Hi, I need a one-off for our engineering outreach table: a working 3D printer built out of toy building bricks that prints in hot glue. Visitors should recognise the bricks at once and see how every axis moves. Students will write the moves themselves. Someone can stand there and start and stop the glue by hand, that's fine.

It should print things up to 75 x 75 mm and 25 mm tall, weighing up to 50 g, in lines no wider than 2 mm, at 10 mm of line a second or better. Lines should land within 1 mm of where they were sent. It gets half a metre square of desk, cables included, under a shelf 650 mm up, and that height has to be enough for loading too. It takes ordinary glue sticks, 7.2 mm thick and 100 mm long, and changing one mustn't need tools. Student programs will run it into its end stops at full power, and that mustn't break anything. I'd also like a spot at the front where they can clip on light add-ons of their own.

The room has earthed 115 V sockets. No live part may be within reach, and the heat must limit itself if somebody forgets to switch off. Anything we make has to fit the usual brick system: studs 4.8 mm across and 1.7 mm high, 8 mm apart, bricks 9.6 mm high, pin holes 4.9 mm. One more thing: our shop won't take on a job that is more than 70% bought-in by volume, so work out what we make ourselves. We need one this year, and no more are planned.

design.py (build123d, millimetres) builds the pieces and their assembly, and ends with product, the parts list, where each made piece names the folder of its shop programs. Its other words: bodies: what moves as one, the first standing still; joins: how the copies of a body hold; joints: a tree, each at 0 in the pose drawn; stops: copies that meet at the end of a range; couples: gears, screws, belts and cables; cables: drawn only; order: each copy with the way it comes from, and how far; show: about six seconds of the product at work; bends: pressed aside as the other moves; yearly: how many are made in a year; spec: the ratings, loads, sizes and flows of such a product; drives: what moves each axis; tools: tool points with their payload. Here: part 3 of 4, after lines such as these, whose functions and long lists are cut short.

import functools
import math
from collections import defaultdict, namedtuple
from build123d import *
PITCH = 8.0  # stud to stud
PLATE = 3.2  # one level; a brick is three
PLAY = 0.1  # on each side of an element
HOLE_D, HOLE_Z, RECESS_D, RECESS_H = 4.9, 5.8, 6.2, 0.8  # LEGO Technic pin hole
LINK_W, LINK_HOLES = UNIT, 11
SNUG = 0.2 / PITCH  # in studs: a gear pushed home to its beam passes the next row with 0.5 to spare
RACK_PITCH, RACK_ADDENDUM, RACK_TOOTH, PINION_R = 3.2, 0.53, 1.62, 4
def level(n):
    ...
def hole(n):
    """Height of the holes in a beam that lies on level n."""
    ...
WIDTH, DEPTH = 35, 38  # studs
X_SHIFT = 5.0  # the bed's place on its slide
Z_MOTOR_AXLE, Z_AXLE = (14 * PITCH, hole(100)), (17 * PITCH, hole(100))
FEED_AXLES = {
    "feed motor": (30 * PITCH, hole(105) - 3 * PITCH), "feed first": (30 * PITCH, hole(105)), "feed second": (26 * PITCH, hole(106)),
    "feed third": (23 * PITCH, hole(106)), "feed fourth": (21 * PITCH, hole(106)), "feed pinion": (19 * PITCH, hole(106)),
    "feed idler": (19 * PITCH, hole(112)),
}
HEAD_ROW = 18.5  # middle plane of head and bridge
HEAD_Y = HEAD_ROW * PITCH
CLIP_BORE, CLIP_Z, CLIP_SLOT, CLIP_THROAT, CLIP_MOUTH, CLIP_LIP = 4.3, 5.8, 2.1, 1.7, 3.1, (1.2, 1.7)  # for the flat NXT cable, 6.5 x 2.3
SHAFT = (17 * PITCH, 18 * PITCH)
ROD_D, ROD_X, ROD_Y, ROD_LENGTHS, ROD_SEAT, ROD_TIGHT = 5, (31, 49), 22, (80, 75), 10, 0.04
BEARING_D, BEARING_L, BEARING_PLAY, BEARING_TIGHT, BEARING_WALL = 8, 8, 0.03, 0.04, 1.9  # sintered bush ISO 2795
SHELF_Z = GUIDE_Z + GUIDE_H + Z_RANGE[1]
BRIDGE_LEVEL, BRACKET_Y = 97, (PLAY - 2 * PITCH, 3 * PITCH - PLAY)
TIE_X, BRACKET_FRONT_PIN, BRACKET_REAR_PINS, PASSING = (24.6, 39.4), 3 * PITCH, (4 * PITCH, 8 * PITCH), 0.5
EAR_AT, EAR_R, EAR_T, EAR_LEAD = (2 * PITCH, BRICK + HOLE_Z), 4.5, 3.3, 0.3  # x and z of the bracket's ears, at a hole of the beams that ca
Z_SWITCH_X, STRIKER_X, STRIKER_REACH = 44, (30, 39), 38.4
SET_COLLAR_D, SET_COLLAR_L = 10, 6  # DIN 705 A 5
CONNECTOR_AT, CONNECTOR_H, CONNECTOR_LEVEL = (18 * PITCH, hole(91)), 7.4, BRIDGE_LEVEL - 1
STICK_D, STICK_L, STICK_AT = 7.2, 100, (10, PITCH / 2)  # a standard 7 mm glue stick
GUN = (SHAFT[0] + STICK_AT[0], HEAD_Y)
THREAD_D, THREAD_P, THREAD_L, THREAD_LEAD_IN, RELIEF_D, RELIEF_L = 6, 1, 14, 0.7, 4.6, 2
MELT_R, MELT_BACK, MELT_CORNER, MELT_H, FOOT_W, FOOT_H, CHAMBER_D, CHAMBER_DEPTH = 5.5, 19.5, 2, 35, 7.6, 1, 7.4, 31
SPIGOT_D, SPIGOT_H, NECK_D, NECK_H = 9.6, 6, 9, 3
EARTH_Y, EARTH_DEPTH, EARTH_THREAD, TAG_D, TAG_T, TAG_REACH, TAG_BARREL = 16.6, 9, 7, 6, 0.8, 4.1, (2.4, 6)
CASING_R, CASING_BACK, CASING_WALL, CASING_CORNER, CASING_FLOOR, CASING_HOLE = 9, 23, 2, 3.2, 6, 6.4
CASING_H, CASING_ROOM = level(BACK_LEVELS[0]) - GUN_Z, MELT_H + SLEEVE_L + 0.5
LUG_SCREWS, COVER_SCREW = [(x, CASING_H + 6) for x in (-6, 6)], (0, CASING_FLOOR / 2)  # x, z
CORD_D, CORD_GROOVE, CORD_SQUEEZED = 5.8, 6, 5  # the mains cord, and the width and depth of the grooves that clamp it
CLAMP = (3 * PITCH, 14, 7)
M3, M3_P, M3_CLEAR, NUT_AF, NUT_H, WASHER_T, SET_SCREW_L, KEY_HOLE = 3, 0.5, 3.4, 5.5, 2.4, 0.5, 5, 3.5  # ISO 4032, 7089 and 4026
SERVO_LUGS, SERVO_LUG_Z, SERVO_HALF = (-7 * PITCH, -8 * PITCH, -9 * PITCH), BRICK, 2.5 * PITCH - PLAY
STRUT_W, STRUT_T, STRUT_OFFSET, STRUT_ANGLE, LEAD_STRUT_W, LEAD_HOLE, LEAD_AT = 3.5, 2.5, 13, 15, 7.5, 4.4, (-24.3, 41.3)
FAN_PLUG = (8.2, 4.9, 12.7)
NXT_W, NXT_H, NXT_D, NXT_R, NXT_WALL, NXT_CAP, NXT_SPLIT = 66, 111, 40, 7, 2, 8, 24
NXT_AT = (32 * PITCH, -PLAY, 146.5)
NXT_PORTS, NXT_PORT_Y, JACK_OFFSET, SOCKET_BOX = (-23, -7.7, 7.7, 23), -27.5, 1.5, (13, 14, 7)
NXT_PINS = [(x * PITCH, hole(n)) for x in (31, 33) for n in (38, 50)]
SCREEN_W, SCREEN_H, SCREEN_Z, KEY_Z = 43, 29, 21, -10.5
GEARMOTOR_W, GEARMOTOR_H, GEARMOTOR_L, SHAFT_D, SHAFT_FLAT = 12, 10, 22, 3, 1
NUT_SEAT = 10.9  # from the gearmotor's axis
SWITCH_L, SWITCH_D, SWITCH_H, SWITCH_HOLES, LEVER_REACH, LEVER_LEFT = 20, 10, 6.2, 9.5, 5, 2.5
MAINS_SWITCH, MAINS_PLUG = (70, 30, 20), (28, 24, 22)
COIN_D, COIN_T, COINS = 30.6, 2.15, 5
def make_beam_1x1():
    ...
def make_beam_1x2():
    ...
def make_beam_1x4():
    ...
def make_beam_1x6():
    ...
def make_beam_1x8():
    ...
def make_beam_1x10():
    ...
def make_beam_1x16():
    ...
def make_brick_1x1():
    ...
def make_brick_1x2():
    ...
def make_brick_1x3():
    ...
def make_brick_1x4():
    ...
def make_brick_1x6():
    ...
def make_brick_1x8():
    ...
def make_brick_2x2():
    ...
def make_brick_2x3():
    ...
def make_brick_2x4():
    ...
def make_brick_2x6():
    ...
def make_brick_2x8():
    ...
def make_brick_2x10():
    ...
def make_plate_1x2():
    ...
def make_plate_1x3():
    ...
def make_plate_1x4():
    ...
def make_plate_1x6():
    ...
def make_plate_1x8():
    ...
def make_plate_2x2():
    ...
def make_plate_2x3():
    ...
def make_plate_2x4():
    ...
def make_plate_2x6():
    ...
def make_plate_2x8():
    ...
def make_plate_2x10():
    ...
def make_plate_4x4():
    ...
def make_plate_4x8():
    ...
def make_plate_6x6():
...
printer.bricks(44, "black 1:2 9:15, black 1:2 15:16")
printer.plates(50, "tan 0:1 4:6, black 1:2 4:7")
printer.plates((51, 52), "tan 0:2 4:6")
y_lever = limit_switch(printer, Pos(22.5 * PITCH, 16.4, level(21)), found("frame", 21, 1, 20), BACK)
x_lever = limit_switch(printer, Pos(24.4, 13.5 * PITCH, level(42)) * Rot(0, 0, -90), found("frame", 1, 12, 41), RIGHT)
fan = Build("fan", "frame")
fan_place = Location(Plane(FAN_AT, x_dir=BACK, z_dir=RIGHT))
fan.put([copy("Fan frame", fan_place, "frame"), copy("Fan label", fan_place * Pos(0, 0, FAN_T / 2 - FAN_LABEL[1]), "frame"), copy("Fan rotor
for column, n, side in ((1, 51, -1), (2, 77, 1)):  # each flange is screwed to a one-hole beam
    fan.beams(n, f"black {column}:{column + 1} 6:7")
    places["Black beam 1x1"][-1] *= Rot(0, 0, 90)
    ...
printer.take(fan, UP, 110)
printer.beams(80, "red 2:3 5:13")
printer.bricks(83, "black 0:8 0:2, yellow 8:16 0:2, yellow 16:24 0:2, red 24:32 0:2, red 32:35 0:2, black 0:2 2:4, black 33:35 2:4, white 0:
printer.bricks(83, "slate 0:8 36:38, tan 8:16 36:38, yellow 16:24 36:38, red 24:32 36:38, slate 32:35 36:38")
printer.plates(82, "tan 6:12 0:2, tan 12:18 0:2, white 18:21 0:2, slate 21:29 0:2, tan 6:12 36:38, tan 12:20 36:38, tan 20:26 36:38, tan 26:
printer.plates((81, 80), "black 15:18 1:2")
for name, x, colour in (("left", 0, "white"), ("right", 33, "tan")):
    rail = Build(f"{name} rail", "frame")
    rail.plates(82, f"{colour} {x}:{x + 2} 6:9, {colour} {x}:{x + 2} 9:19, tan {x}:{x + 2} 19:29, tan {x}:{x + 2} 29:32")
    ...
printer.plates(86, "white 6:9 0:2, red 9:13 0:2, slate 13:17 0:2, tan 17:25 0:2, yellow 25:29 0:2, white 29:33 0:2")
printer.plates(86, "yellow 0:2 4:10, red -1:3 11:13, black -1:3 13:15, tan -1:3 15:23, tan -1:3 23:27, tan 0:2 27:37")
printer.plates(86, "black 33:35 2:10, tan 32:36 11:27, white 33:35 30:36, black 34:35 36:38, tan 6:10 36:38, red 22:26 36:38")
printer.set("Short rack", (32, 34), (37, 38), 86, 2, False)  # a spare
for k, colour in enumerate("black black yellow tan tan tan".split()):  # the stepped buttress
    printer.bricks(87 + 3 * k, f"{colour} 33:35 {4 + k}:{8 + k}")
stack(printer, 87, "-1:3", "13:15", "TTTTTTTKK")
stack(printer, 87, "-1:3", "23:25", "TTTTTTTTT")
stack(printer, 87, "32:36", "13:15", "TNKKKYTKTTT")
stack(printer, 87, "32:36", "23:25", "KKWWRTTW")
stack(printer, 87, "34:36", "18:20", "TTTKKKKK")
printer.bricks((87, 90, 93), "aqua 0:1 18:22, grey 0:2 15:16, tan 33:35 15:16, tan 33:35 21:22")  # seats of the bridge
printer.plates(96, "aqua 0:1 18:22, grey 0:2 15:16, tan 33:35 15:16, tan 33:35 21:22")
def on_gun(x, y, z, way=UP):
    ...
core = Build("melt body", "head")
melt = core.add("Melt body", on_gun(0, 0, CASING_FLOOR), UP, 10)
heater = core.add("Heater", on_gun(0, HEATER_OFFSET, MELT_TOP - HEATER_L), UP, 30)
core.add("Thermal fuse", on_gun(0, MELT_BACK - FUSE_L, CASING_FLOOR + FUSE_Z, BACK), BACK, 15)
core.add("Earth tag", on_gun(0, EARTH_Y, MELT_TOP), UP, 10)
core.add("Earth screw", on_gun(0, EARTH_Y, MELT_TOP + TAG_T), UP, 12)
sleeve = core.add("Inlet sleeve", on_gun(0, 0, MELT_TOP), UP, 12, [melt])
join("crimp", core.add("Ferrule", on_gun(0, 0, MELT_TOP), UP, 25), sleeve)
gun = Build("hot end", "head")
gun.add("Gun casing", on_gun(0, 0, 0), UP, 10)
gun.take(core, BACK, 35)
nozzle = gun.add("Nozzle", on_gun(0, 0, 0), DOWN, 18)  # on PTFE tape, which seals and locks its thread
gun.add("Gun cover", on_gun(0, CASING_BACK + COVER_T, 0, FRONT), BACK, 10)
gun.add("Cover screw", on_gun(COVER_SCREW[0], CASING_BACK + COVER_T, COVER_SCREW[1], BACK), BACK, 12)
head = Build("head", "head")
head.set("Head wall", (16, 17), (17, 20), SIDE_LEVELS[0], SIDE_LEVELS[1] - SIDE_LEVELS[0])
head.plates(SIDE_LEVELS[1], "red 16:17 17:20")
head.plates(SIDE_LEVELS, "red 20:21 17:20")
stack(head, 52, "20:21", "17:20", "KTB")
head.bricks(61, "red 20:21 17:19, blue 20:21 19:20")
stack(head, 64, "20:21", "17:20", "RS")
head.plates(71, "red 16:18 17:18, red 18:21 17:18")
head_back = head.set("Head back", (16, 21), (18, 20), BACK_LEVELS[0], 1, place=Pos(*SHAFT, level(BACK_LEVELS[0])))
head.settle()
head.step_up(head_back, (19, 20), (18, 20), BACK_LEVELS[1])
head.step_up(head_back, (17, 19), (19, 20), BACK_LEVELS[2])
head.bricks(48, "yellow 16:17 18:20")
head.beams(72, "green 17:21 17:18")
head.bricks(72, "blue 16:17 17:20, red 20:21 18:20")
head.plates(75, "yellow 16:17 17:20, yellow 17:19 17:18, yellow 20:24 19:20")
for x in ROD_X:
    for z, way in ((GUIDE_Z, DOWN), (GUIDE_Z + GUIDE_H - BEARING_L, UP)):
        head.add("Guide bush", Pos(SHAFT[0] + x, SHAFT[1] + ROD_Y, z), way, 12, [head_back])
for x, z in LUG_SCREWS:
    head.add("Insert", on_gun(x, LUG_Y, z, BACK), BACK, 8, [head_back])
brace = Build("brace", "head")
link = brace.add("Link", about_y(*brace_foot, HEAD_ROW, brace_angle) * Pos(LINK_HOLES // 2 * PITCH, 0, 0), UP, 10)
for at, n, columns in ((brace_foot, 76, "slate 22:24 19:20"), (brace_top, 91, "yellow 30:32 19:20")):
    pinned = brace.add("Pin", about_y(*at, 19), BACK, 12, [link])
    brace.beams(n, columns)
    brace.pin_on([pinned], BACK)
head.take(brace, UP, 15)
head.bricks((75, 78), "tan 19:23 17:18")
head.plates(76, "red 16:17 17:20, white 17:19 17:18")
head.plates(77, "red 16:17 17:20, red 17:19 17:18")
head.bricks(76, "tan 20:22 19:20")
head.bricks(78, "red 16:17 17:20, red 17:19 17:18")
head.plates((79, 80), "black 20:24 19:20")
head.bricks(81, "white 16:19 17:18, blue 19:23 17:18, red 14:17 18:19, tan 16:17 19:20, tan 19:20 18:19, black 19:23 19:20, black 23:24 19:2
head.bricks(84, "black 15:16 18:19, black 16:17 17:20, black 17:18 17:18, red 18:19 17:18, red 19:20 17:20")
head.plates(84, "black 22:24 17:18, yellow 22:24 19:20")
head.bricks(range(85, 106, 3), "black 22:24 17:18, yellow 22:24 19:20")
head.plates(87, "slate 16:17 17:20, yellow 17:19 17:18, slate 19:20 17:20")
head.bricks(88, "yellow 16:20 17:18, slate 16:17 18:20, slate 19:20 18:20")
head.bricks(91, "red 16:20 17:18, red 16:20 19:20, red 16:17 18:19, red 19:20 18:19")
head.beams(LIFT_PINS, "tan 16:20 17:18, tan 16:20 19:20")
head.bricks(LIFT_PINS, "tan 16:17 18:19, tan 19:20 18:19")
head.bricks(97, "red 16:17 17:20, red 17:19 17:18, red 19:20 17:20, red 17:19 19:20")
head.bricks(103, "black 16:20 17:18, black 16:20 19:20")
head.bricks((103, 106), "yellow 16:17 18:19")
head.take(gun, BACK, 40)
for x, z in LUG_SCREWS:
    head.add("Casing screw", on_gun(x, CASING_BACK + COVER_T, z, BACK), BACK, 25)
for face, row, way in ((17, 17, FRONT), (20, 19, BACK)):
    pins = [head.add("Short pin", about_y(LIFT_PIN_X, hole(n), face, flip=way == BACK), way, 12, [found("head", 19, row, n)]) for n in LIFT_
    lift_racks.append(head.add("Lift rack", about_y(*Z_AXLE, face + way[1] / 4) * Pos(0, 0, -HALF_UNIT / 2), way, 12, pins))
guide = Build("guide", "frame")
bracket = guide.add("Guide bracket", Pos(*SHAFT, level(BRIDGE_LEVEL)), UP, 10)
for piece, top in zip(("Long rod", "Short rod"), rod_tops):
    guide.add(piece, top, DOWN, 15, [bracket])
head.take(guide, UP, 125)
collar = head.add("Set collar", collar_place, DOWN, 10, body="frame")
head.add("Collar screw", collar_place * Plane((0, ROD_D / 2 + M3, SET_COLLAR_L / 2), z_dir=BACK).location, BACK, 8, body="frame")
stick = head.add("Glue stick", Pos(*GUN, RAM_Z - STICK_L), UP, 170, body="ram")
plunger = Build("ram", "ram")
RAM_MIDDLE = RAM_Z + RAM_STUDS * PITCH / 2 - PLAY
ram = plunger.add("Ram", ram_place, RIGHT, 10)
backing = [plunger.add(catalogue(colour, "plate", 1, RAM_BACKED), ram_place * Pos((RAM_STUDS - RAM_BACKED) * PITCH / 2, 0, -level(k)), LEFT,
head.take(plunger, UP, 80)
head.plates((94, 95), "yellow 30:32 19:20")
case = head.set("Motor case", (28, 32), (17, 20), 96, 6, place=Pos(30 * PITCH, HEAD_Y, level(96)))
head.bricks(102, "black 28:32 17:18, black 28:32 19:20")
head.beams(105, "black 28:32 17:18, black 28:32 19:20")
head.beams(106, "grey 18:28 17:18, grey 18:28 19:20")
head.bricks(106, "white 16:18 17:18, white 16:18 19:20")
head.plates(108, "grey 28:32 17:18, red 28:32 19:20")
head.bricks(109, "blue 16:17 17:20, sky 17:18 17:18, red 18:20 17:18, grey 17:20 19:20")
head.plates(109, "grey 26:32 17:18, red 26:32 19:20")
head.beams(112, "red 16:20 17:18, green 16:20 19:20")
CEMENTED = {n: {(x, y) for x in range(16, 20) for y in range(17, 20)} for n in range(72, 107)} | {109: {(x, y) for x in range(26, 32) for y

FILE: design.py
for upper in laid["head"]:
    if upper.low in CEMENTED and not upper.printed:
        join("glue", upper.name, *(e.name for e in laid["head"] if not e.printed and sits_on(upper, e) and upper.cells & e.cells & CEMENTED[upper.low]))

# The feed train gears down at every mesh, 69 : 1 in all. Its 12 pulls off by hand, which frees the ram for a quick change of stick.
# Each axle, from the ram back to the motor: its piece and middle row, and what it carries: piece, row and the side that it comes from.
FRONT_ROW, REAR_ROW = 16.5 + SNUG, 20.5 - SNUG
FEED_TRAIN = {
    "feed pinion": ("Metal axle", 19, [("Gear 8", HEAD_ROW, RIGHT), ("Ram gear", REAR_ROW, BACK)]),
    "feed idler": ("Axle 3", HEAD_ROW, [("Gear 8", HEAD_ROW, RIGHT)]),
    "feed fourth": ("Metal axle", 19, [("Bush", HEAD_ROW, RIGHT), ("Step gear", REAR_ROW, BACK)]),
    "feed third": ("Axle 5", HEAD_ROW + 2 * SNUG, [("Gear 12", REAR_ROW, BACK), ("Gear 40", FRONT_ROW, FRONT)]),
    "feed second": ("Axle 4", 18 + 2 * SNUG, [("Gear 8", FRONT_ROW, FRONT), ("Gear 40", HEAD_ROW, UP)]),
    "feed first": ("Axle 4", 18 + 2 * SNUG, [("Gear 24", HEAD_ROW, RIGHT), ("Gear 36", FRONT_ROW, FRONT)]),
}
# Each mesh: the driven gear's axle, piece and teeth, and the driver's.
MESHES = (
    (("feed pinion", "Ram gear", 20), ("feed fourth", "Step gear", 12)), (("feed fourth", "Step gear", 20), ("feed third", "Gear 12", 12)),
    (("feed third", "Gear 40", 40), ("feed second", "Gear 8", 8)), (("feed second", "Gear 40", 40), ("feed first", "Gear 24", 24)),
    (("feed first", "Gear 36", 36), ("feed motor", "Motor pinion", 12)),
)
feed_angle = {name: on_rack(8, 180, FEED_AXLES[name][1] - RAM_MIDDLE) for name in ("feed pinion", "feed idler")}
for (a, _, a_teeth), (b, _, b_teeth) in MESHES:
    feed_angle[b] = in_mesh(FEED_AXLES[a], a_teeth, feed_angle[a], FEED_AXLES[b], b_teeth)
feed_gears, feed_shafts = {}, {}


def on_feed_axle(name, piece, row, way, travel, into=()):
    return head.add(piece, about_y(*FEED_AXLES[name], row, feed_angle[name]), way, travel, into, name)


for name, (axle_piece, middle, gears) in FEED_TRAIN.items():
    between_beams = {(name, piece): on_feed_axle(name, piece, row, way, 40) for piece, row, way in gears if row == HEAD_ROW}
    feed_shafts[name] = on_feed_axle(name, axle_piece, middle, FRONT, 45, between_beams.values())
    feed_gears |= between_beams
for name, (axle_piece, middle, gears) in reversed(FEED_TRAIN.items()):
    for piece, row, way in gears:
        if row != HEAD_ROW:  # a printed gear is keyed by its cross hole, and glued on an axle of metal
            feed_gears[name, piece] = on_feed_axle(name, piece, row, way, 12)
            join("glue" if axle_piece == "Metal axle" else "press", feed_gears[name, piece], feed_shafts[name])
clamp = Plane((FEED_AXLES["feed motor"][0], HEAD_Y, FEED_AXLES["feed motor"][1]), x_dir=BACK, z_dir=LEFT).location
head.add("Nut", clamp * Pos(0, 0, NUT_SEAT - NUT_H), BACK, 20)
motor_face = (*FEED_AXLES["feed motor"], 17 + 0.2 / PITCH)
gearmotor, motor_shaft = copy("Gearmotor", about_y(*motor_face), "head"), copy("Gearmotor shaft", about_y(*motor_face, feed_angle["feed motor"]), "feed motor")
head.put([gearmotor, copy("Gearmotor cap", about_y(*motor_face), "head"), motor_shaft], BACK, 35)
head.add("Set screw", clamp * Pos(0, 0, GEARMOTOR_W / 2 + SET_SCREW_L), LEFT, 12)
feed_gears["feed motor", "Motor pinion"] = on_feed_axle("feed motor", "Motor pinion", FRONT_ROW, FRONT, 12)
join("glue", motor_shaft, feed_gears["feed motor", "Motor pinion"])  # the flat carries the torque

feeler_top = (20 * PITCH, hole(72))
pinned = head.add("Pin", about_y(*feeler_top, 17), FRONT, 12, [found("head", 19, 17, 72)])
head.add("Link", about_y(*feeler_top, 16.5, 252.5) * Pos(LINK_HOLES // 2 * PITCH, 0, 0), FRONT, 12, [pinned])

# ---------------------------------------------------------------- bridge and Z lift
# The servo turns an 8 into a 40 on each side, and a pinion behind each 40 lifts the head.
z_angle = on_rack(8, 0, RACK_PITCH / 2)
z_motor_angle = in_mesh(Z_AXLE, 40, z_angle, Z_MOTOR_AXLE, 8)
front_wall, rear_wall = Build("front wall", "frame"), Build("rear wall", "frame")
front_wall.plates(96, "white 2:6 15:16, red 6:12 15:16, red 25:33 15:16")
front_wall.bricks(97, "red 0:8 15:16, yellow 8:10 15:16, black 10:13 15:16, black 13:19 15:16, black 21:24 15:16, red 24:28 15:16, yellow 28:31 15:16, yellow 31:35 15:16")
front_wall.beams(97, "black 19:21 15:16")  # for the guide bracket's pin
front_wall.beams(100, "black 5:15 15:16, red 15:23 15:16")
front_wall.bricks(100, "slate 0:5 15:16, blue 23:27 15:16, black 27:35 15:16")
front_wall.beams(103, "blue 2:10 15:16")
front_wall.bricks(103, "black 0:2 15:16, black 10:18 15:16, black 18:22 15:16, red 22:26 15:16, black 26:28 15:16, red 28:30 15:16, black 30:35 15:16")
front_wall.plates(106, "red 0:8 15:16")
front_wall.beams(106, "grey 19:35 15:16")
front_wall.settle()
front_wall.set("Connector", (16, 18), (15, 16), CONNECTOR_LEVEL, 1, place=Pos(CONNECTOR_AT[0], 16.5 * PITCH, CONNECTOR_AT[1]))
rear_wall.plates(96, "tan 2:10 21:22, red 25:33 21:22")
rear_wall.bricks(97, "red 0:8 21:22, yellow 8:12 21:22, black 12:20 21:22, red 26:28 21:22, yellow 28:31 21:22, black 31:35 21:22")
rear_wall.beams(97, "black 20:26 21:22")
rear_wall.beams(100, "black 5:15 21:22, red 15:23 21:22")
rear_wall.bricks(100, "black 0:5 21:22, tan 23:27 21:22, black 27:35 21:22")
rear_wall.beams(103, "blue 3:11 21:22")
rear_wall.bricks(103, "red 0:3 21:22, black 11:17 21:22, black 17:25 21:22, red 25:31 21:22, red 31:35 21:22")
rear_wall.plates(106, "black 0:6 21:22")


def outward(way, rows):
    """The stud row that lies so far from the head's middle."""
    return HEAD_ROW + way[1] * rows


z_pinions, z_wheels, z_drivers, z_axles, slipping, lug_pins = {}, {}, {}, {}, {}, []
SIDES = (("front", front_wall, FRONT, BACK), ("rear", rear_wall, BACK, FRONT))
z_drive = Build("Z servo", "frame")
z_case, z_hub, z_plug = servo(z_drive, Z_MOTOR_AXLE, HEAD_ROW, z_motor_angle, "z motor", UP, 40)
for side, wall, out, inward in SIDES:
    row = functools.partial(outward, out)
    z_axles[side] = wall.add("Axle 5", about_y(*Z_AXLE, row(4 + 2 * SNUG), z_angle), out, 40, body=f"z {side}")
    z_pinions[side] = wall.add("Gear 8", about_y(*Z_AXLE, row(2 + SNUG), z_angle), inward, 12, [z_axles[side]], f"z {side}")
    z_wheels[side] = wall.add("Gear 40", about_y(*Z_AXLE, row(4), z_angle), out, 30, [z_axles[side]], f"z {side}")
    lug_pins += [wall.add("Pin", about_y(Z_MOTOR_AXLE[0] + x, hole(103), row(2.5)), inward, 12, [found("frame", 5, row(3), 103)]) for x in SERVO_LUGS[::2]]
    for x in [BRACKET_FRONT_PIN] if side == "front" else BRACKET_REAR_PINS:
        wall.add("Short pin", about_y(SHAFT[0] + x, hole(BRIDGE_LEVEL), row(2.5), flip=side == "front"), inward, 12, [found("frame", 20, row(3), BRIDGE_LEVEL), bracket])
    wall.add("Half pin", about_y(SHAFT[0] + EAR_AT[0], Z_AXLE[1], row(2.5), 90, flip=side == "front"), inward, 12, [found("frame", 19, row(3), 100)])  # for the bracket's ear
    # The slip clutch: a link is pinned to the hub, and drives its 8 only by the friction of an axle pin in its middle hole
    on_hub = functools.partial(about_y, *Z_MOTOR_AXLE, angle=z_motor_angle)
    pins = [z_drive.add("Short pin", on_hub(row(1.5), flip=side == "front") * Pos(x, 0), out, 12, [z_hub], "z motor") for x in (-PITCH, PITCH)]
    clutch = z_drive.add("Clutch link", on_hub(row(2)), out, 12, pins, "z motor")
    slipping[side] = z_drive.add("Axle pin", on_hub(row(2.5), flip=side == "rear"), out, 12, [clutch], "z motor")
bridge = Build("bridge", "frame")
bridge.take(head, UP, 20)
bridge.take(front_wall, FRONT, 30)
bridge.take(z_drive, BACK, 70)
press(z_case, *lug_pins)
bridge.take(rear_wall, BACK, 30)
z_lever = limit_switch(bridge, Pos(SHAFT[0] + Z_SWITCH_X, SHAFT[1] + 4 * PITCH + PLAY, SHELF_Z + LEVER_LEFT + SWITCH_D / 2) * Rot(-90, 0, 0) * Pos(0, 0, SWITCH_H) * Rot(0, 180, 0), bracket, BACK)
for side, wall, out, inward in SIDES:
    row = functools.partial(outward, out)
    z_drivers[side] = bridge.add("Gear 8", about_y(*Z_MOTOR_AXLE, row(4), z_motor_angle), out, 20, body="z motor")
    join("press", z_drivers[side], slipping[side])
    pins = [bridge.add("Long pin", about_y(x * PITCH, hole(100), row(3.5), flip=side == "rear"), out, 12, [found("frame", x, row(3), 100)]) for x in (12, 20)]
    bridge.beams(100, f"red 11:21 {math.floor(row(5))}:{math.ceil(row(5))}")  # the outrigger
    bridge.pin_on(pins, out, 20)
    bridge.add("Bush", about_y(*Z_AXLE, row(6), z_angle), out, 12, [z_axles[side]], f"z {side}")
printer.take(bridge, UP, 250)

# ---------------------------------------------------------------- tower tops and trusses
printer.bricks((97, 100, 103), "aqua 0:1 19:21")
printer.plates(107, "grey 1:3 15:17, grey 0:2 21:23")
printer.bricks(108, "grey 1:3 15:17, grey 0:2 21:23")
printer.bricks(106, "black 34:35 21:23")  # with the plates, it packs the bridge's right end under the tower's crossbar
printer.plates((109, 110), "black 34:35 15:17, black 34:35 21:23")
printer.bricks(111, "tan 1:3 15:17, tan -1:1 15:23, red 34:36 15:25, red 32:34 23:25")
printer.bricks(114, "black -1:1 13:17, black 1:2 13:17, red 2:3 13:17, black -1:1 21:25")
printer.bricks(114, "black 1:3 21:25, tan 34:36 15:17, tan 32:36 21:23, tan 32:36 23:25")
printer.bricks(117, "tan -1:3 13:15, tan -1:3 15:17, grey -1:3 21:23, black -1:3 23:25, red 34:36 15:17, tan 32:36 21:23, tan 32:36 23:25")
printer.beams(120, "red -1:3 21:22, blue 32:36 21:22")  # anchors of the stays
printer.bricks(120, "yellow -1:3 13:14, red -1:3 14:15, blue -1:3 15:17, red -1:1 22:25, red 1:3 22:25")
printer.bricks(120, "tan 32:36 13:14, black 32:36 14:15, slate 34:36 15:17, red 32:34 22:25, red 34:36 22:25")
printer.bricks(123, "black -1:3 13:15, tan -1:3 15:17, grey -1:3 21:23, black -1:3 23:25")
printer.bricks(123, "tan 32:36 13:15, red 34:36 15:17, black 32:36 21:23, yellow 32:36 23:25")
printer.plates(126, "tan -1:1 13:17, tan 1:3 13:17, red -1:3 21:25, red 32:33 13:15, yellow 33:35 13:17, red 35:36 13:17, red 32:36 21:25")
printer.bricks(127, "tan -1:0 14:22, tan -1:0 22:24, tan 2:3 14:22, tan 2:3 22:24")
printer.bricks(127, "tan 32:33 14:22, tan 32:33 22:24, tan 35:36 14:22, tan 35:36 22:24")
printer.beams(127, "red -1:15 13:14, red 20:36 13:14, red -1:15 24:25, red 20:36 24:25")
printer.beams((124, 130), "red 10:26 13:14, red 10:26 24:25")
printer.plates(130, "tan -1:3 13:17, tan -1:3 21:25, tan 32:36 13:17, tan 32:36 21:25")
for x in (1 * PITCH, 33 * PITCH):
    printer.add("Pin", about_y(x, hole(120), 21), FRONT, 12, [found("frame", x / PITCH, 21, 120)])

# ---------------------------------------------------------------- controller and supplies
nxt, nxt_end = Pos(NXT_AT), NXT_H / 2 - NXT_CAP
pins = [printer.add("Pin", about_y(x, z, 0), FRONT, 12, [found("frame", 31, 0, round((z - HOLE_Z) / PLATE))]) for x, z in NXT_PINS]
ends = [nxt * Rot(0, turn, 0) * Pos(0, 0, nxt_end) for turn in (0, 180)]
controller = [copy(piece, nxt, "frame") for piece in ("Controller back", "Controller front", "Controller display", "Controller board", "Controller battery", "Enter key", "Back key", "Arrow key")]
controller.append(copy("Arrow key", nxt * Pos(0, 0, KEY_Z) * Rot(0, 180, 0) * Pos(0, 0, -KEY_Z), "frame"))
controller += [copy("Controller cap", end, "frame") for end in ends]
mouths = {port: end * Pos(x, NXT_PORT_Y, NXT_CAP) for end, ports in zip(ends, ("ABCU", "4321")) for port, x in zip(ports, NXT_PORTS)}

sockets = {port: copy("Controller USB" if port == "U" else "Controller socket", mouth, "frame") for port, mouth in mouths.items()}
printer.put([*controller, *sockets.values()], FRONT, 30)
press(controller[0], *pins)
leads = {port: plug(printer, mouths[port], sockets[port]) for port in "ABC14"}
# The feed's cells and its switch are on the back of the controller's post, where the hand at the keys reaches the switch
for piece, x, z, turn in (("Cell holder", 31, 190, 90), ("Feed switch", 30.75, 232, 0)):
    behind = printer.add(piece, Pos(x * PITCH, 2 * PITCH - PLAY, z) * Rot(-90, 0, 0) * Rot(0, 0, turn), BACK, 20)
    join("glue", behind, found("frame", x, 1, int(z / PLATE)))
# The mains cord is clamped to the rear right post
ANCHOR, MAINS_X, PLUG_X, MAINS_Y = (31 * PITCH, DEPTH * PITCH - PLAY, hole(68)), 130, 62, 340
anchor = Location(Plane(ANCHOR, x_dir=RIGHT, z_dir=BACK))
printer.add("Cord clamp", anchor, BACK, 12)
for x in (-PITCH, PITCH):
    screw_through(printer, "Clamp screw", anchor * Pos(x, 0, CLAMP[2]), CLAMP[2] + 2 * PITCH - 2 * PLAY, FRONT, 30)
printer.add("Mains switch", Pos(MAINS_X, MAINS_Y, 0), UP, 20)
printer.add("Mains plug", Pos(PLUG_X, MAINS_Y, 0), UP, 20)
fan_plug = Location(Plane((-14, 72, FAN_PLUG[1] / 2), x_dir=(4, -1, 0), z_dir=(-1, -4, 0)))
printer.add("Fan plug", fan_plug, UP, 20)


# ---------------------------------------------------------------- cables
def run(body, *points):
    """Points that a cable passes on one body, each with the way it runs there."""
    ways = [Vector(points[min(k + 1, len(points) - 1)]) - Vector(points[max(k - 1, 0)]) for k in range(len(points))]
    return [[body, [round(v, 1) for v in p], [round(v, 2) for v in way.normalized()]] for p, way in zip(points, ways)]


def coiled(spine, r, turns, phase=0.0):
    """The points of a cord that is wound round a smooth curve through spine; phase is a part of a turn."""
    curve, count = Edge.make_spline([Vector(p) for p in spine]), 5 * turns
    points, across = [], Vector(1, 1, 0)
    for k in range(count + 1):
        along, angle = curve % (k / count), 2 * math.pi * (k / 5 + phase)
        across = (across - along * along.dot(across)).normalized()
        points.append(tuple(curve @ (k / count) + (across * math.cos(angle) + along.cross(across) * math.sin(angle)) * r))
    return points


def cable(d, finish, *runs):
    return {"d": d, "finish": finish, "through": [p for part in runs for p in part]}


# Supply rails, and what hangs on them:
#   7.2 V, 1.4 Ah pack in the controller: its three bridges give 1 A each (2 A peak) to port A, the Z servo; B, the X servo; C, the Y servo.
#     Each six-wire cable also carries the servo's two encoder lines and their 4.3 V. Sensor port 1: X limit switch. Port 4: Y limit switch,
#     and on a spare core of the same cord the Z home switch, which the head finds on its way up. The back key stops the program and all three servos.
#   3 V, 0.2 A from two AAA cells behind their fuse: two leads to the feed switch, which reverses, and two from it to the lens gearmotor.
#     The controller has no fourth motor port: the operator starts and stops the glue by hand, at this switch.
#   12 V, 0.15 A from an adapter, by the fan's own twisted lead; its third wire, the tacho's, is unused.
#   115 V, 0.2 A: earthed plug, fused two-pole cord switch, and a sheathed three-core silicone cord, clamped at the post and in the gun's casing.
#     The live core goes through the thermal fuse to the PTC heater, which limits itself to 180 C; the earth core ends on its own screw in the melt body.
# The NXT cables are flat, 6.5 x 2.3, and bend tighter than a round one
# B is clipped under the bed's front edge, so that its loop goes ahead of the carriages, clear of skid and rack. C hangs free, long enough for the far corner.
CORD, SILICONE, THREAD, RED, BLUE = "#1a1a18 rubber", "#1a1a18 silicone", "#55524a plastic", "#b02018 plastic", "#3a4a8a plastic"
FAN_LEAD = [*[tuple((fan_place * Pos(*LEAD_AT, z)).position) for z in (11, 0, -6, -12)], (-2, 74, 247), (-4, 92, 222), (-5, 92, 192), (-6, 55, 165), (-7, 8, 140), (-18, -6, 119), (-42, -6, 90), (-66, 0, 52), (-73, 6, 25), (-66, 20, 7), (-44, 35, 3), (-26, 46, 3), tuple((fan_plug * Pos(0, 0, FAN_PLUG[2])).position)]
# Threads stay the bridge from the four tower tops
STAYS = [((8, 164, 387), (124, 169, 340)), ((264, 164, 387), (168, 173, 340)), ((24, 118, 390), (108, 119, 337)), ((256, 118, 390), (163, 119, 334))]
CLIP = (13.5 * PITCH + X_SHIFT, level(39) + CLIP_Z)  # x, z
Y_LUGS = (178, -1, 70.5)  # where the coiled cord's sheath ends
Z_LEAD = [(196, 178, 316), (244, 177.5, 316), (252, 181, 314), (254, 196, 305), (256, 205, 296), (257, 213, 282), (256, 219, 276), (256, 219, 264), (259, 212, 260), (267, 198, 260.5),
          (267, 80, 260.5), (263, 58, 257), (259, 46, 246), (261.5, 26, 225), (262, 18, 205), (262, 17.5, 110), (256, 17.5, 90), (240, 17.5, 86), (204, 17.5, 80), (194, 18, 71.5), (191.5, 16, 70), (191.5, 9, 70)]
SHEATH_END = (0, CASING_BACK - CORD_SQUEEZED / 2, CASING_FLOOR + CASING_ROOM - 4)
CORD_Y = GUN[1] + SHEATH_END[1]
CORES = (  # in the gun's casing: live to the fuse, on from there to the heater, neutral, and earth
    ("#6e4028", [SHEATH_END, (-2, 20.8, 53), (-3, 21.2, 44), (-3, 21.2, 18), (-2, 21.4, 12.5), (-1, 19.5, 11.5)]),
    ("#6e4028", [(1, 19.5, 11.5), (2, 21.4, 12.5), (3, 21.2, 18), (3, 21.2, 44), (2, 19, 49), (1.5, 13, 49), (1.5, 10.5, 45), (1.5, 10.5, 41)]),
    ("#3a4a8a", [SHEATH_END, (-0.5, 18.5, 54.5), (-1.5, 13, 51), (-1.5, 10.5, 45), (-1.5, 10.5, 41)]),
    ("#5aa03a", [SHEATH_END, (2.5, 19, 55), (TAG_REACH, EARTH_Y, 51), (TAG_REACH, EARTH_Y, 47)]),
)
SPLICE = (194, 204, 394)  # where the feed motor's fine wires meet their leads
cables = [
    cable(4.5, CORD, run("frame", *leads["A"], (226, -25, 226), (204, -20, 237), (175, -18, 243), (121, -16, 229), (70, -14, 218), (31, -12, 222), (4, -9, 238), (-12, 7, 250), (-20, 45, 267),
                         (-24, 83, 280), (-24, 114, 299), (-18, 138, 315), (-2, 147, 323), *z_plug[::-1])),
    cable(4.5, CORD, run("frame", *leads["B"], (246, -24, 226), (237, -13, 235), (225, 2, 224), (215, 18, 190)),
          run("y carriage", (210, 26, 150), (202, 27, 116), (176, 30, 101), (135, 42, 83)),
          run("x carriage", (111, 50, 85), (99, 58, 99), (101, 65, 116), (109, 71, 127), *[(CLIP[0], y, CLIP[1]) for y in (78, 82, 94, 99)], (104, 113, 127), (84, 123, 118), (64, 131, 108), (42, 138, 106), (30, 148, 106), (30, 159, 106), *x_plug[::-1])),
    cable(4.5, CORD, run("frame", *leads["C"], (268, -24, 223), (281, -12, 227), (292, 17, 214), (298, 73, 186), (296, 124, 139), (280, 160, 76), (256, 150, 50)),
          run("y carriage", (226, 114, 48), (204, 108, 49), *y_plug[::-1])),
    cable(4.5, CORD, run("frame", *leads["1"], (239, -27, 69), (256, -26, 62), (282, -20, 60), (296, 6, 50), (296, 61, 46), (296, 146, 23), (304, 233, 3), (301, 281, 3), (280, 313, 3), (150, 320, 3),
                         (20, 319, 14), (-10, 306, 36), (-14, 275, 52), (-14, 245, 60), (-14, 198, 77), (-14, 152, 110), (-8, 120, 133), (3, 109, 137.5), (14.5, 108, 137.5))),
    cable(4, CORD, run("frame", *leads["4"], (277, -32, 72), (272, -33, 65), *coiled([(279, -30, 60), (272, -34, 38), (252, -40, 18), (226, -42, 11), (198, -36, 13), (181, -26, 26), (175, -18, 46), (173, -15, 68)], 7.5, 34, 0.7), Y_LUGS)),
    # A switch is wired on its middle lug, which makes, and on its common lug, under the lever's root
    *[cable(1, finish, run("frame", Y_LUGS, ((Y_LUGS[0] + x) / 2, 3, 71), (x, 6.5, 70.3), (x, 8.4, 70.3))) for x, finish in ((180, "#e8e2d0 plastic"), (172, RED))],
    *[cable(0.8, CORD, run("frame", (x, 179.2, 312.5), (x + 1, 179.2, 315.5 + k), *[(a - k / 2, b, c + k) for a, b, c in Z_LEAD], *tail))
      for x, k, tail in ((180, 1, [(189, 5, 72), (183, 4.5, 72), (180, 8.4, 70.3)]), (188, 0, [(190, 3, 70), Y_LUGS]))],
    *[cable(1.3, finish, run("frame", *coiled(FAN_LEAD, 0.8, 20, k / 3))) for k, finish in enumerate((RED, CORD, "#e8e2d0 plastic"))],
    *[cable(0.6, finish, run("head", (x, 161.8, 318), (x, 165, 324), (x - 4, 164, 345)), run("frame", (top, 182, 362), (200, 196, 378)))
      for x, top, finish in ((238, 196, RED), (242, 222, BLUE))],
    cable(5, CORD, run("frame", (200, 196, 378), (197, 199, 386), SPLICE)),
    *[cable(1.2, CORD, run("frame", SPLICE, (195 - k, 205 + k, 404), (208, 204 + k, 411), (232, 203 + k, 412), (254 - k, 203 + k, 409), (265 - k, 203 + k, 392), (265 - k, 203 + k, 340),
                           (265 - k, 204 + k, 297), (265 - k, 212, 284), (262 - k, 219, 278), (261 - k, 219, 264), (264 - k, 213, 260), (272 - k, 200, 260.5), (272 - k, 80, 260.5), (268 - k, 56, 259), (261 - k, 46, 252),
                           (258 - k, 26, 240), (256, 20, 233 + k), (253.5, 19, 233 + k))) for k in (0, 2.5)],
    *[cable(1.2, finish, run("frame", (x, 22, 216), (x, 21, 220), (x, 19, 226))) for x, finish in ((243, RED), (248, CORD))],
    cable(CORD_D, SILICONE, run("head", tuple(on_gun(*SHEATH_END).position), (GUN[0], CORD_Y, 234), (GUN[0], CORD_Y, 244), (GUN[0], 173, 257), (148, 186, 267)),
          run("frame", (154, 198, 276), (160, 216, 281), (163, 250, 283), (168, 282, 284), (184, 300, 283), (204, 308, 277), (230, 309, 266), (245, 307.5, 250), *[(ANCHOR[0], ANCHOR[1] + CORD_SQUEEZED / 2, ANCHOR[2] + z) for z in (10, 0, -10)],
              (252, 308, 180), (256, 308, 100), (254, 312, 45), (247, 321, 18), (226, 330, 5), (200, 336, 4), (178, MAINS_Y, 9), (MAINS_X + MAINS_SWITCH[0] / 2, MAINS_Y, 10))),  # the heater's cord
    *[cable(1.2, f"{colour} silicone", run("head", *[tuple(on_gun(*p).position) for p in points])) for colour, points in CORES],
    cable(CORD_D, SILICONE, run("frame", (MAINS_X - MAINS_SWITCH[0] / 2, MAINS_Y, 10), (PLUG_X + MAINS_PLUG[0] / 2, MAINS_Y, 8))),
    # A wire is twisted through the brace's third hole
    cable(0.8, CORD, run("head", (211, 143, 257), (204, 142.5, 254), (199.5, 142.4, 255.5), (198, 144.5, 256.5), (198, 151.5, 256.5), (199, 153.3, 254.8), (200.4, 151.5, 252.4), (200, 145, 252), (197, 142.8, 251.5),
                         (191, 142.6, 249.6), (186.5, 142.6, 244), (186, 143, 233), (186, 143, 224), (193, 143, 218))),
    *[cable(0.4, THREAD, run("frame", *ends)) for ends in STAYS],
]

# ---------------------------------------------------------------- the assembly
TECHNIC = {
    **{f"Axle {n}": lego(f"axle {n}", "grey" if n % 2 else "black", "acetal (POM)") for n in (3, 4, 5, 7, 12, 16)},
    **{f"Gear {n}": lego(f"gear of {n} teeth", "black" if n == 36 else "grey", "acetal (POM)") for n in (8, 12, 24, 36, 40)},
    **{piece: lego(what, colour, "acetal (POM)") for piece, what, colour in (
        ("Pin", "friction pin", "black"), ("Long pin", "long friction pin", "black"), ("Short pin", "three-quarter pin", "slate"), ("Axle pin", "friction pin with axle 2", "black"),
        ("Half pin", "half pin with friction", "red"), ("Bush", "axle bush", "grey"), ("Mitre gear", "bevel gear of 12 teeth", "grey"))},
    "Link": lego(f"liftarm {LINK_HOLES}", "black"), "Clutch link": lego("liftarm 3", "black"), "Wheel": lego("wedge belt wheel", "grey"),
    "Tyre": {"bought": "LEGO tyre for the wedge belt wheel", "material": "rubber", "finish": "black rubber"},
}
PRINTED = {  # piece: its folder, material and colour
    "Red rack": ("rack", "resin", "red"), "Grey rack": ("rack", "resin", "slate"), "Short rack": ("short_rack", "resin", "red"),
    "Red stop rack": ("stop_rack", "resin", "red"), "Grey stop rack": ("stop_rack", "resin", "slate"),
    "Lift rack": ("lift_rack", "resin", "black"), "Connector": ("connector", "resin", "grey"),
    "Ram": ("ram", "resin", "grey"), "Motor case": ("motor_case", "PA12", "green"), "Motor pinion": ("motor_pinion", "PA12", "grey"),
    "Step gear": ("step_gear", "PA12", "grey"), "Ram gear": ("ram_gear", "PA12", "grey"), "X skid": ("x_skid", "PA12", "black"), "Y skid": ("y_skid", "PA12", "black"),
    "Head wall": ("head_wall", "PA12", "red"),
    "Head back": ("head_back", "PA12", "black"), "Guide bracket": ("guide_bracket", "PA12", "black"), "Cable clip": ("cable_clip", "PA12", "grey"), "Cord clamp": ("cord_clamp", "PA12", "black"),
}
SERVO = "LEGO NXT servo motor 9 V with encoder"
CONTROLLER = "LEGO NXT controller with 7.2 V 1.4 Ah protected lithium pack"
GEARMOTOR = "DC gear motor of a camera lens, 3 V 80 rpm, with slip clutch"
FAN = "fan 92 x 25 with brushless motor, 12 V 1.8 W"
SWITCH = "lever microswitch 20 x 10"
BOUGHT = {  # piece: what it is sold as, finish, grams
    "Servo gearcase": (SERVO, "#e9e8e2 plastic", 38), "Servo drum": (SERVO, "#b9b7b2 plastic", 38), "Servo hub": (SERVO, "#ee7a22 plastic", 4),
    "Controller front": (CONTROLLER, "#d8d6d0 plastic", 35), "Controller back": (CONTROLLER, "#5b5c55 plastic", 45), "Controller cap": (CONTROLLER, "#5b5c55 plastic", 8),
    "Controller socket": (CONTROLLER, "#c4c2ba plastic", 2), "Controller USB": (CONTROLLER, "nickel", 3),
    "Plug": ("latched RJ12 plug of an NXT cable", "#3a3a36 plastic", 1), "Controller display": (CONTROLLER, "#85835a plastic", 14), "Controller board": (CONTROLLER, "#1f6a3a plastic", 40),
    "Controller battery": (CONTROLLER, "#44464a plastic", 110), "Enter key": (CONTROLLER, "#ee7a22 plastic", 1), "Back key": (CONTROLLER, "#5b5c55 plastic", 1), "Arrow key": (CONTROLLER, "#aaa8a0 plastic", 1),
    "Gearmotor": (GEARMOTOR, "zinc steel", 9), "Gearmotor cap": (GEARMOTOR, "#1d1d1b plastic", 1),
    "Gearmotor shaft": (GEARMOTOR, "steel", 1), "Fan frame": (FAN, "#1d1d1b plastic", 60), "Fan rotor": (FAN, "#2a2926 plastic", 35), "Fan label": (FAN, "#dcdad2 plastic", 0.2),
    "Limit switch": (SWITCH, "#1d1d1b plastic", 2), "Switch lever": (SWITCH, "stainless steel", 0.2), "Feed switch": ("two-pole reversing slide switch with centre off, 3 V 0.5 A", "#c4281c plastic", 2),
    "Fan plug": ("three-pin fan plug, 12 V 0.5 A supply from an adapter", "#6e4028 plastic", 0.5),
    "Cell holder": ("holder with 2 AAA cells 3 V and a 0.5 A resettable fuse", "#1d1d1b plastic", 30), "Metal axle": ("aluminium cross axle 4.8 x 32", "aluminium", 1.1),
    "Mains switch": ("two-pole cord switch 115 V with 1 A fuse, earth terminal and cord grips", "#1d1d1b plastic", 26), "Mains plug": ("earthed mains plug NEMA 5-15P, 115 V", "#1d1d1b plastic", 18),
    "Heater": ("self-regulating PTC cartridge heater 115 V 20 W, 180 C, insulated with polyimide", "aluminium", 3),
    "Thermal fuse": ("thermal fuse 216 C, 250 V 2 A, in an insulating sleeve", "#f0ede2 plastic", 0.5), "Earth tag": ("crimp ring terminal M3 for the earth core", "tin", 0.3),
    "Inlet sleeve": ("glue gun inlet sleeve for 7 mm sticks", "#3a3835 rubber", 1.5), "Ferrule": ("stainless crimp ferrule 13 x 14", "stainless steel", 1.7),
    "Glue stick": (f"EVA hot glue stick {STICK_D} x {STICK_L}", "#efeadb plastic", 3.9), "Coins": (f"stack of {COINS} half-dollar coins", "nickel", 57),
    "Long rod": (f"hardened and ground steel shaft {ROD_D} h6 x {ROD_LENGTHS[0]}", "steel", 12.3), "Short rod": (f"hardened and ground steel shaft {ROD_D} h6 x {ROD_LENGTHS[1]}", "steel", 11.5),
    "Guide bush": (f"oiled sintered bronze bush {ROD_D} x {BEARING_D} x {BEARING_L}", "bronze", 1.6), "Set collar": (f"set collar DIN 705 A {ROD_D}", "zinc steel", 2.6),
}


def tapped(d, pitch, start, end):
    return {"male": False, "d": d, "pitch": pitch, "from": start, "to": end}

pieces = {
    **elements,
    **TECHNIC,
    **{name: {"folder": folder, "material": material, "finish": COLOURS[colour] + " plastic"} for name, (folder, material, colour) in PRINTED.items()},
    "Bed sheet": {"folder": "bed_sheet", "material": "aluminium 5052-H32", "finish": "#f2ebdc paint"},
    "Gun casing": {"folder": "gun_casing", "material": "PPS-GF40", "finish": "#26211c plastic",
                   "threads": [tapped(M3, M3_P, [0, CASING_BACK, COVER_SCREW[1]], [0, CASING_BACK - EARTH_THREAD, COVER_SCREW[1]])]},
    "Gun cover": {"folder": "gun_cover", "material": "PPS-GF40", "finish": "#26211c plastic"},
    "Melt body": {"folder": "melt_body", "material": "aluminium 6061-T6", "finish": "aluminium",
                  "threads": [tapped(THREAD_D, THREAD_P, [0, 0, 0], [0, 0, MELT_H + SPIGOT_H - CHAMBER_DEPTH]), tapped(M3, M3_P, [0, EARTH_Y, MELT_H], [0, EARTH_Y, MELT_H - EARTH_THREAD])]},
    "Nozzle": {"folder": "nozzle", "material": "brass C360", "finish": "brass",
               "threads": [{"male": True, "d": THREAD_D, "pitch": THREAD_P, "from": [0, 0, RELIEF_L], "to": [0, 0, THREAD_L]}]},
    **{name: {"bought": sold, "finish": finish, "grams": grams} for name, (sold, finish, grams) in BOUGHT.items()},
    "Fan screw": {"bought": "ISO4762 M3x20"}, "Casing screw": {"bought": "ISO4762 M3x20"}, "Clamp screw": {"bought": "ISO4762 M3x30"},
    "Cover screw": {"bought": "ISO4762 M3x8"}, "Earth screw": {"bought": "ISO4762 M3x6"}, "Washer": {"bought": "ISO7089 M3"}, "Lock nut": {"bought": "ISO10511 M3"},
    "Set screw": {"bought": "ISO4026 M3x5"}, "Collar screw": {"bought": "ISO4026 M3x3"}, "Nut": {"bought": "ISO4032 M3"}, "Insert": {"bought": "INSERT M3x4"},
}
pieces["Inlet sleeve"]["material"] = "silicone"
pieces["Glue stick"].update(material="TPE", prop=True)  # EVA
pieces["Plug"]["material"] = "PC"
pieces["Switch lever"].update(flexible=True, material="stainless spring steel 301")
pieces["Set collar"]["threads"] = [tapped(M3, M3_P, [0, SET_COLLAR_D / 2, SET_COLLAR_L / 2], [0, ROD_D / 2, SET_COLLAR_L / 2])]


@functools.cache
def built(make):
    return make()


def every(piece, make):
    return [place * built(make) for place in places[piece]]


if __name__ == "__main__":
    assembly = Compound(children=[
        *every("Black beam 1x1", make_beam_1x1),  # Black beam 1x1
        *every("Black beam 1x2", make_beam_1x2),  # Black beam 1x2
        *every("Slate beam 1x2", make_beam_1x2),  # Slate beam 1x2
        *every("Yellow beam 1x2", make_beam_1x2),  # Yellow beam 1x2
        *every("Black beam 1x4", make_beam_1x4),  # Black beam 1x4
        *every("Blue beam 1x4", make_beam_1x4),  # Blue beam 1x4
        *every("Green beam 1x4", make_beam_1x4),  # Green beam 1x4
        *every("Grey beam 1x4", make_beam_1x4),  # Grey beam 1x4
        *every("Red beam 1x4", make_beam_1x4),  # Red beam 1x4
        *every("Tan beam 1x4", make_beam_1x4),  # Tan beam 1x4
        *every("Black beam 1x6", make_beam_1x6),  # Black beam 1x6
        *every("Grey beam 1x6", make_beam_1x6),  # Grey beam 1x6
        *every("Red beam 1x6", make_beam_1x6),  # Red beam 1x6
        *every("Tan beam 1x6", make_beam_1x6),  # Tan beam 1x6
        *every("Blue beam 1x8", make_beam_1x8),  # Blue beam 1x8
        *every("Grey beam 1x8", make_beam_1x8),  # Grey beam 1x8
        *every("Red beam 1x8", make_beam_1x8),  # Red beam 1x8
        *every("Black beam 1x10", make_beam_1x10),  # Black beam 1x10
        *every("Grey beam 1x10", make_beam_1x10),  # Grey beam 1x10
        *every("Red beam 1x10", make_beam_1x10),  # Red beam 1x10
        *every("Grey beam 1x16", make_beam_1x16),  # Grey beam 1x16
        *every("Red beam 1x16", make_beam_1x16),  # Red beam 1x16
        *every("Black brick 1x1", make_brick_1x1),  # Black brick 1x1
        *every("Blue brick 1x1", make_brick_1x1),  # Blue brick 1x1
        *every("Red brick 1x1", make_brick_1x1),  # Red brick 1x1
        *every("Sky brick 1x1", make_brick_1x1),  # Sky brick 1x1
        *every("Slate brick 1x1", make_brick_1x1),  # Slate brick 1x1
        *every("Tan brick 1x1", make_brick_1x1),  # Tan brick 1x1
        *every("White brick 1x1", make_brick_1x1),  # White brick 1x1
        *every("Yellow brick 1x1", make_brick_1x1),  # Yellow brick 1x1
        *every("Aqua brick 1x2", make_brick_1x2),  # Aqua brick 1x2
        *every("Black brick 1x2", make_brick_1x2),  # Black brick 1x2
        *every("Blue brick 1x2", make_brick_1x2),  # Blue brick 1x2
        *every("Grey brick 1x2", make_brick_1x2),  # Grey brick 1x2
        *every("Red brick 1x2", make_brick_1x2),  # Red brick 1x2
        *every("Slate brick 1x2", make_brick_1x2),  # Slate brick 1x2
        *every("Tan brick 1x2", make_brick_1x2),  # Tan brick 1x2
        *every("White brick 1x2", make_brick_1x2),  # White brick 1x2
        *every("Yellow brick 1x2", make_brick_1x2),  # Yellow brick 1x2
        *every("Black brick 1x3", make_brick_1x3),  # Black brick 1x3
        *every("Blue brick 1x3", make_brick_1x3),  # Blue brick 1x3
        *every("Green brick 1x3", make_brick_1x3),  # Green brick 1x3
        *every("Grey brick 1x3", make_brick_1x3),  # Grey brick 1x3
        *every("Red brick 1x3", make_brick_1x3),  # Red brick 1x3
        *every("Slate brick 1x3", make_brick_1x3),  # Slate brick 1x3
        *every("Tan brick 1x3", make_brick_1x3),  # Tan brick 1x3
        *every("White brick 1x3", make_brick_1x3),  # White brick 1x3
        *every("Yellow brick 1x3", make_brick_1x3),  # Yellow brick 1x3
        *every("Aqua brick 1x4", make_brick_1x4),  # Aqua brick 1x4
        *every("Black brick 1x4", make_brick_1x4),  # Black brick 1x4
        *every("Blue brick 1x4", make_brick_1x4),  # Blue brick 1x4
        *every("Red brick 1x4", make_brick_1x4),  # Red brick 1x4
        *every("Slate brick 1x4", make_brick_1x4),  # Slate brick 1x4
        *every("Tan brick 1x4", make_brick_1x4),  # Tan brick 1x4
        *every("White brick 1x4", make_brick_1x4),  # White brick 1x4
        *every("Yellow brick 1x4", make_brick_1x4),  # Yellow brick 1x4
        *every("Black brick 1x6", make_brick_1x6),  # Black brick 1x6
        *every("Red brick 1x6", make_brick_1x6),  # Red brick 1x6
        *every("White brick 1x6", make_brick_1x6),  # White brick 1x6
        *every("Yellow brick 1x6", make_brick_1x6),  # Yellow brick 1x6
        *every("Black brick 1x8", make_brick_1x8),  # Black brick 1x8
        *every("Red brick 1x8", make_brick_1x8),  # Red brick 1x8
        *every("Tan brick 1x8", make_brick_1x8),  # Tan brick 1x8
        *every("White brick 1x8", make_brick_1x8),  # White brick 1x8
        *every("Yellow brick 1x8", make_brick_1x8),  # Yellow brick 1x8
        *every("Black brick 2x2", make_brick_2x2),  # Black brick 2x2
        *every("Blue brick 2x2", make_brick_2x2),  # Blue brick 2x2
        *every("Green brick 2x2", make_brick_2x2),  # Green brick 2x2
        *every("Grey brick 2x2", make_brick_2x2),  # Grey brick 2x2
        *every("Red brick 2x2", make_brick_2x2),  # Red brick 2x2
        *every("Slate brick 2x2", make_brick_2x2),  # Slate brick 2x2
        *every("Tan brick 2x2", make_brick_2x2),  # Tan brick 2x2
        *every("White brick 2x2", make_brick_2x2),  # White brick 2x2
        *every("Yellow brick 2x2", make_brick_2x2),  # Yellow brick 2x2
        *every("Blue brick 2x3", make_brick_2x3),  # Blue brick 2x3
        *every("Red brick 2x3", make_brick_2x3),  # Red brick 2x3
        *every("Slate brick 2x3", make_brick_2x3),  # Slate brick 2x3
        *every("Tan brick 2x3", make_brick_2x3),  # Tan brick 2x3
        *every("White brick 2x3", make_brick_2x3),  # White brick 2x3
        *every("Black brick 2x4", make_brick_2x4),  # Black brick 2x4
        *every("Blue brick 2x4", make_brick_2x4),  # Blue brick 2x4
        *every("Green brick 2x4", make_brick_2x4),  # Green brick 2x4
        *every("Grey brick 2x4", make_brick_2x4),  # Grey brick 2x4
        *every("Red brick 2x4", make_brick_2x4),  # Red brick 2x4
        *every("Slate brick 2x4", make_brick_2x4),  # Slate brick 2x4
        *every("Tan brick 2x4", make_brick_2x4),  # Tan brick 2x4
        *every("White brick 2x4", make_brick_2x4),  # White brick 2x4
        *every("Yellow brick 2x4", make_brick_2x4),  # Yellow brick 2x4
        *every("Tan brick 2x6", make_brick_2x6),  # Tan brick 2x6
        *every("Yellow brick 2x6", make_brick_2x6),  # Yellow brick 2x6
        *every("Black brick 2x8", make_brick_2x8),  # Black brick 2x8
        *every("Red brick 2x8", make_brick_2x8),  # Red brick 2x8
        *every("Slate brick 2x8", make_brick_2x8),  # Slate brick 2x8
        *every("Tan brick 2x8", make_brick_2x8),  # Tan brick 2x8
        *every("Yellow brick 2x8", make_brick_2x8),  # Yellow brick 2x8
        *every("Black brick 2x10", make_brick_2x10),  # Black brick 2x10
        *every("Blue brick 2x10", make_brick_2x10),  # Blue brick 2x10
        *every("Red brick 2x10", make_brick_2x10),  # Red brick 2x10
        *every("Tan brick 2x10", make_brick_2x10),  # Tan brick 2x10
        *every("Black plate 1x2", make_plate_1x2),  # Black plate 1x2
        *every("Grey plate 1x2", make_plate_1x2),  # Grey plate 1x2
        *every("Red plate 1x2", make_plate_1x2),  # Red plate 1x2
        *every("Slate plate 1x2", make_plate_1x2),  # Slate plate 1x2
        *every("Tan plate 1x2", make_plate_1x2),  # Tan plate 1x2
        *every("White plate 1x2", make_plate_1x2),  # White plate 1x2
        *every("Yellow plate 1x2", make_plate_1x2),  # Yellow plate 1x2
        *every("Black plate 1x3", make_plate_1x3),  # Black plate 1x3
        *every("Red plate 1x3", make_plate_1x3),  # Red plate 1x3
        *every("Slate plate 1x3", make_plate_1x3),  # Slate plate 1x3
        *every("Tan plate 1x3", make_plate_1x3),  # Tan plate 1x3
        *every("Yellow plate 1x3", make_plate_1x3),  # Yellow plate 1x3
        *every("Aqua plate 1x4", make_plate_1x4),  # Aqua plate 1x4
        *every("Black plate 1x4", make_plate_1x4),  # Black plate 1x4
        *every("Grey plate 1x4", make_plate_1x4),  # Grey plate 1x4
        *every("Red plate 1x4", make_plate_1x4),  # Red plate 1x4
        *every("Tan plate 1x4", make_plate_1x4),  # Tan plate 1x4
        *every("White plate 1x4", make_plate_1x4),  # White plate 1x4
        *every("Yellow plate 1x4", make_plate_1x4),  # Yellow plate 1x4
        *every("Black plate 1x6", make_plate_1x6),  # Black plate 1x6
        *every("Grey plate 1x6", make_plate_1x6),  # Grey plate 1x6
        *every("Red plate 1x6", make_plate_1x6),  # Red plate 1x6
        *every("Tan plate 1x6", make_plate_1x6),  # Tan plate 1x6
        *every("Black plate 1x8", make_plate_1x8),  # Black plate 1x8
        *every("Blue plate 1x8", make_plate_1x8),  # Blue plate 1x8
        *every("Grey plate 1x8", make_plate_1x8),  # Grey plate 1x8
        *every("Red plate 1x8", make_plate_1x8),  # Red plate 1x8
        *every("Tan plate 1x8", make_plate_1x8),  # Tan plate 1x8
        *every("Grey plate 2x2", make_plate_2x2),  # Grey plate 2x2
        *every("Tan plate 2x2", make_plate_2x2),  # Tan plate 2x2
        *every("Grey plate 2x3", make_plate_2x3),  # Grey plate 2x3
        *every("Red plate 2x3", make_plate_2x3),  # Red plate 2x3
        *every("Tan plate 2x3", make_plate_2x3),  # Tan plate 2x3
        *every("White plate 2x3", make_plate_2x3),  # White plate 2x3
        *every("Yellow plate 2x3", make_plate_2x3),  # Yellow plate 2x3
        *every("Black plate 2x4", make_plate_2x4),  # Black plate 2x4
        *every("Grey plate 2x4", make_plate_2x4),  # Grey plate 2x4
        *every("Red plate 2x4", make_plate_2x4),  # Red plate 2x4
        *every("Slate plate 2x4", make_plate_2x4),  # Slate plate 2x4
        *every("Tan plate 2x4", make_plate_2x4),  # Tan plate 2x4
        *every("White plate 2x4", make_plate_2x4),  # White plate 2x4
        *every("Yellow plate 2x4", make_plate_2x4),  # Yellow plate 2x4
        *every("Grey plate 2x6", make_plate_2x6),  # Grey plate 2x6
        *every("Red plate 2x6", make_plate_2x6),  # Red plate 2x6
        *every("Tan plate 2x6", make_plate_2x6),  # Tan plate 2x6
        *every("White plate 2x6", make_plate_2x6),  # White plate 2x6
        *every("Yellow plate 2x6", make_plate_2x6),  # Yellow plate 2x6
        *every("Black plate 2x8", make_plate_2x8),  # Black plate 2x8
        *every("Grey plate 2x8", make_plate_2x8),  # Grey plate 2x8
        *every("Red plate 2x8", make_plate_2x8),  # Red plate 2x8
        *every("Slate plate 2x8", make_plate_2x8),  # Slate plate 2x8
        *every("Tan plate 2x8", make_plate_2x8),  # Tan plate 2x8
        *every("Grey plate 2x10", make_plate_2x10),  # Grey plate 2x10
        *every("Red plate 2x10", make_plate_2x10),  # Red plate 2x10
        *every("Tan plate 2x10", make_plate_2x10),  # Tan plate 2x10
        *every("White plate 2x10", make_plate_2x10),  # White plate 2x10
        *every("Red plate 4x4", make_plate_4x4),  # Red plate 4x4
        *every("Tan plate 4x4", make_plate_4x4),  # Tan plate 4x4
        *every("Slate plate 4x8", make_plate_4x8),  # Slate plate 4x8
        *every("Tan plate 4x8", make_plate_4x8),  # Tan plate 4x8
        *every("Slate plate 6x6", make_plate_6x6),  # Slate plate 6x6
        *every("Tan plate 6x6", make_plate_6x6),  # Tan plate 6x6
        *every("Blue plate 6x12", make_plate_6x12),  # Blue plate 6x12
        *every("Tan plate 6x12", make_plate_6x12),  # Tan plate 6x12
        *every("Slate plate 8x16", make_plate_8x16),  # Slate plate 8x16
        *every("Tan plate 8x16", make_plate_8x16),  # Tan plate 8x16
        *every("White tile 1x1", make_tile_1x1),  # White tile 1x1
        *every("Black tile 1x2", make_tile_1x2),  # Black tile 1x2
        *every("Grey tile 1x2", make_tile_1x2),  # Grey tile 1x2
        *every("Slate tile 1x2", make_tile_1x2),  # Slate tile 1x2
        *every("White tile 1x2", make_tile_1x2),  # White tile 1x2
        *every("Yellow tile 1x2", make_tile_1x2),  # Yellow tile 1x2
        *every("Black tile 1x4", make_tile_1x4),  # Black tile 1x4
        *every("Grey tile 1x4", make_tile_1x4),  # Grey tile 1x4
        *every("Red tile 1x4", make_tile_1x4),  # Red tile 1x4
        *every("White tile 1x4", make_tile_1x4),  # White tile 1x4
        *every("Grey tile 1x6", make_tile_1x6),  # Grey tile 1x6
        *every("Slate tile 1x6", make_tile_1x6),  # Slate tile 1x6
        *every("Tan tile 1x6", make_tile_1x6),  # Tan tile 1x6
        *every("Yellow tile 1x6", make_tile_1x6),  # Yellow tile 1x6

        *every("Black tile 1x8", make_tile_1x8),  # Black tile 1x8
        *every("Grey tile 1x8", make_tile_1x8),  # Grey tile 1x8
        *every("Red tile 1x8", make_tile_1x8),  # Red tile 1x8
        *every("White tile 1x8", make_tile_1x8),  # White tile 1x8
        *every("Yellow tile 1x8", make_tile_1x8),  # Yellow tile 1x8
        *every("Black tile 2x2", make_tile_2x2),  # Black tile 2x2
        *every("Axle 3", make_axle_3),  # Axle 3
        *every("Axle 4", make_axle_4),  # Axle 4
        *every("Axle 5", make_axle_5),  # Axle 5
        *every("Axle 7", make_axle_7),  # Axle 7
        *every("Axle 12", make_axle_12),  # Axle 12
        *every("Axle 16", make_axle_16),  # Axle 16
        *every("Gear 8", make_gear_8),  # Gear 8
        *every("Gear 12", make_gear_12),  # Gear 12
        *every("Gear 24", make_gear_24),  # Gear 24
        *every("Gear 36", make_gear_36),  # Gear 36
        *every("Gear 40", make_gear_40),  # Gear 40
        *every("Pin", make_pin),  # Pin
        *every("Long pin", make_long_pin),  # Long pin
        *every("Short pin", make_short_pin),  # Short pin
        *every("Axle pin", make_axle_pin),  # Axle pin
        *every("Half pin", make_half_pin),  # Half pin
        *every("Bush", make_bush),  # Bush
        *every("Mitre gear", make_mitre_gear),  # Mitre gear
        *every("Link", make_link),  # Link
        *every("Clutch link", make_clutch_link),  # Clutch link
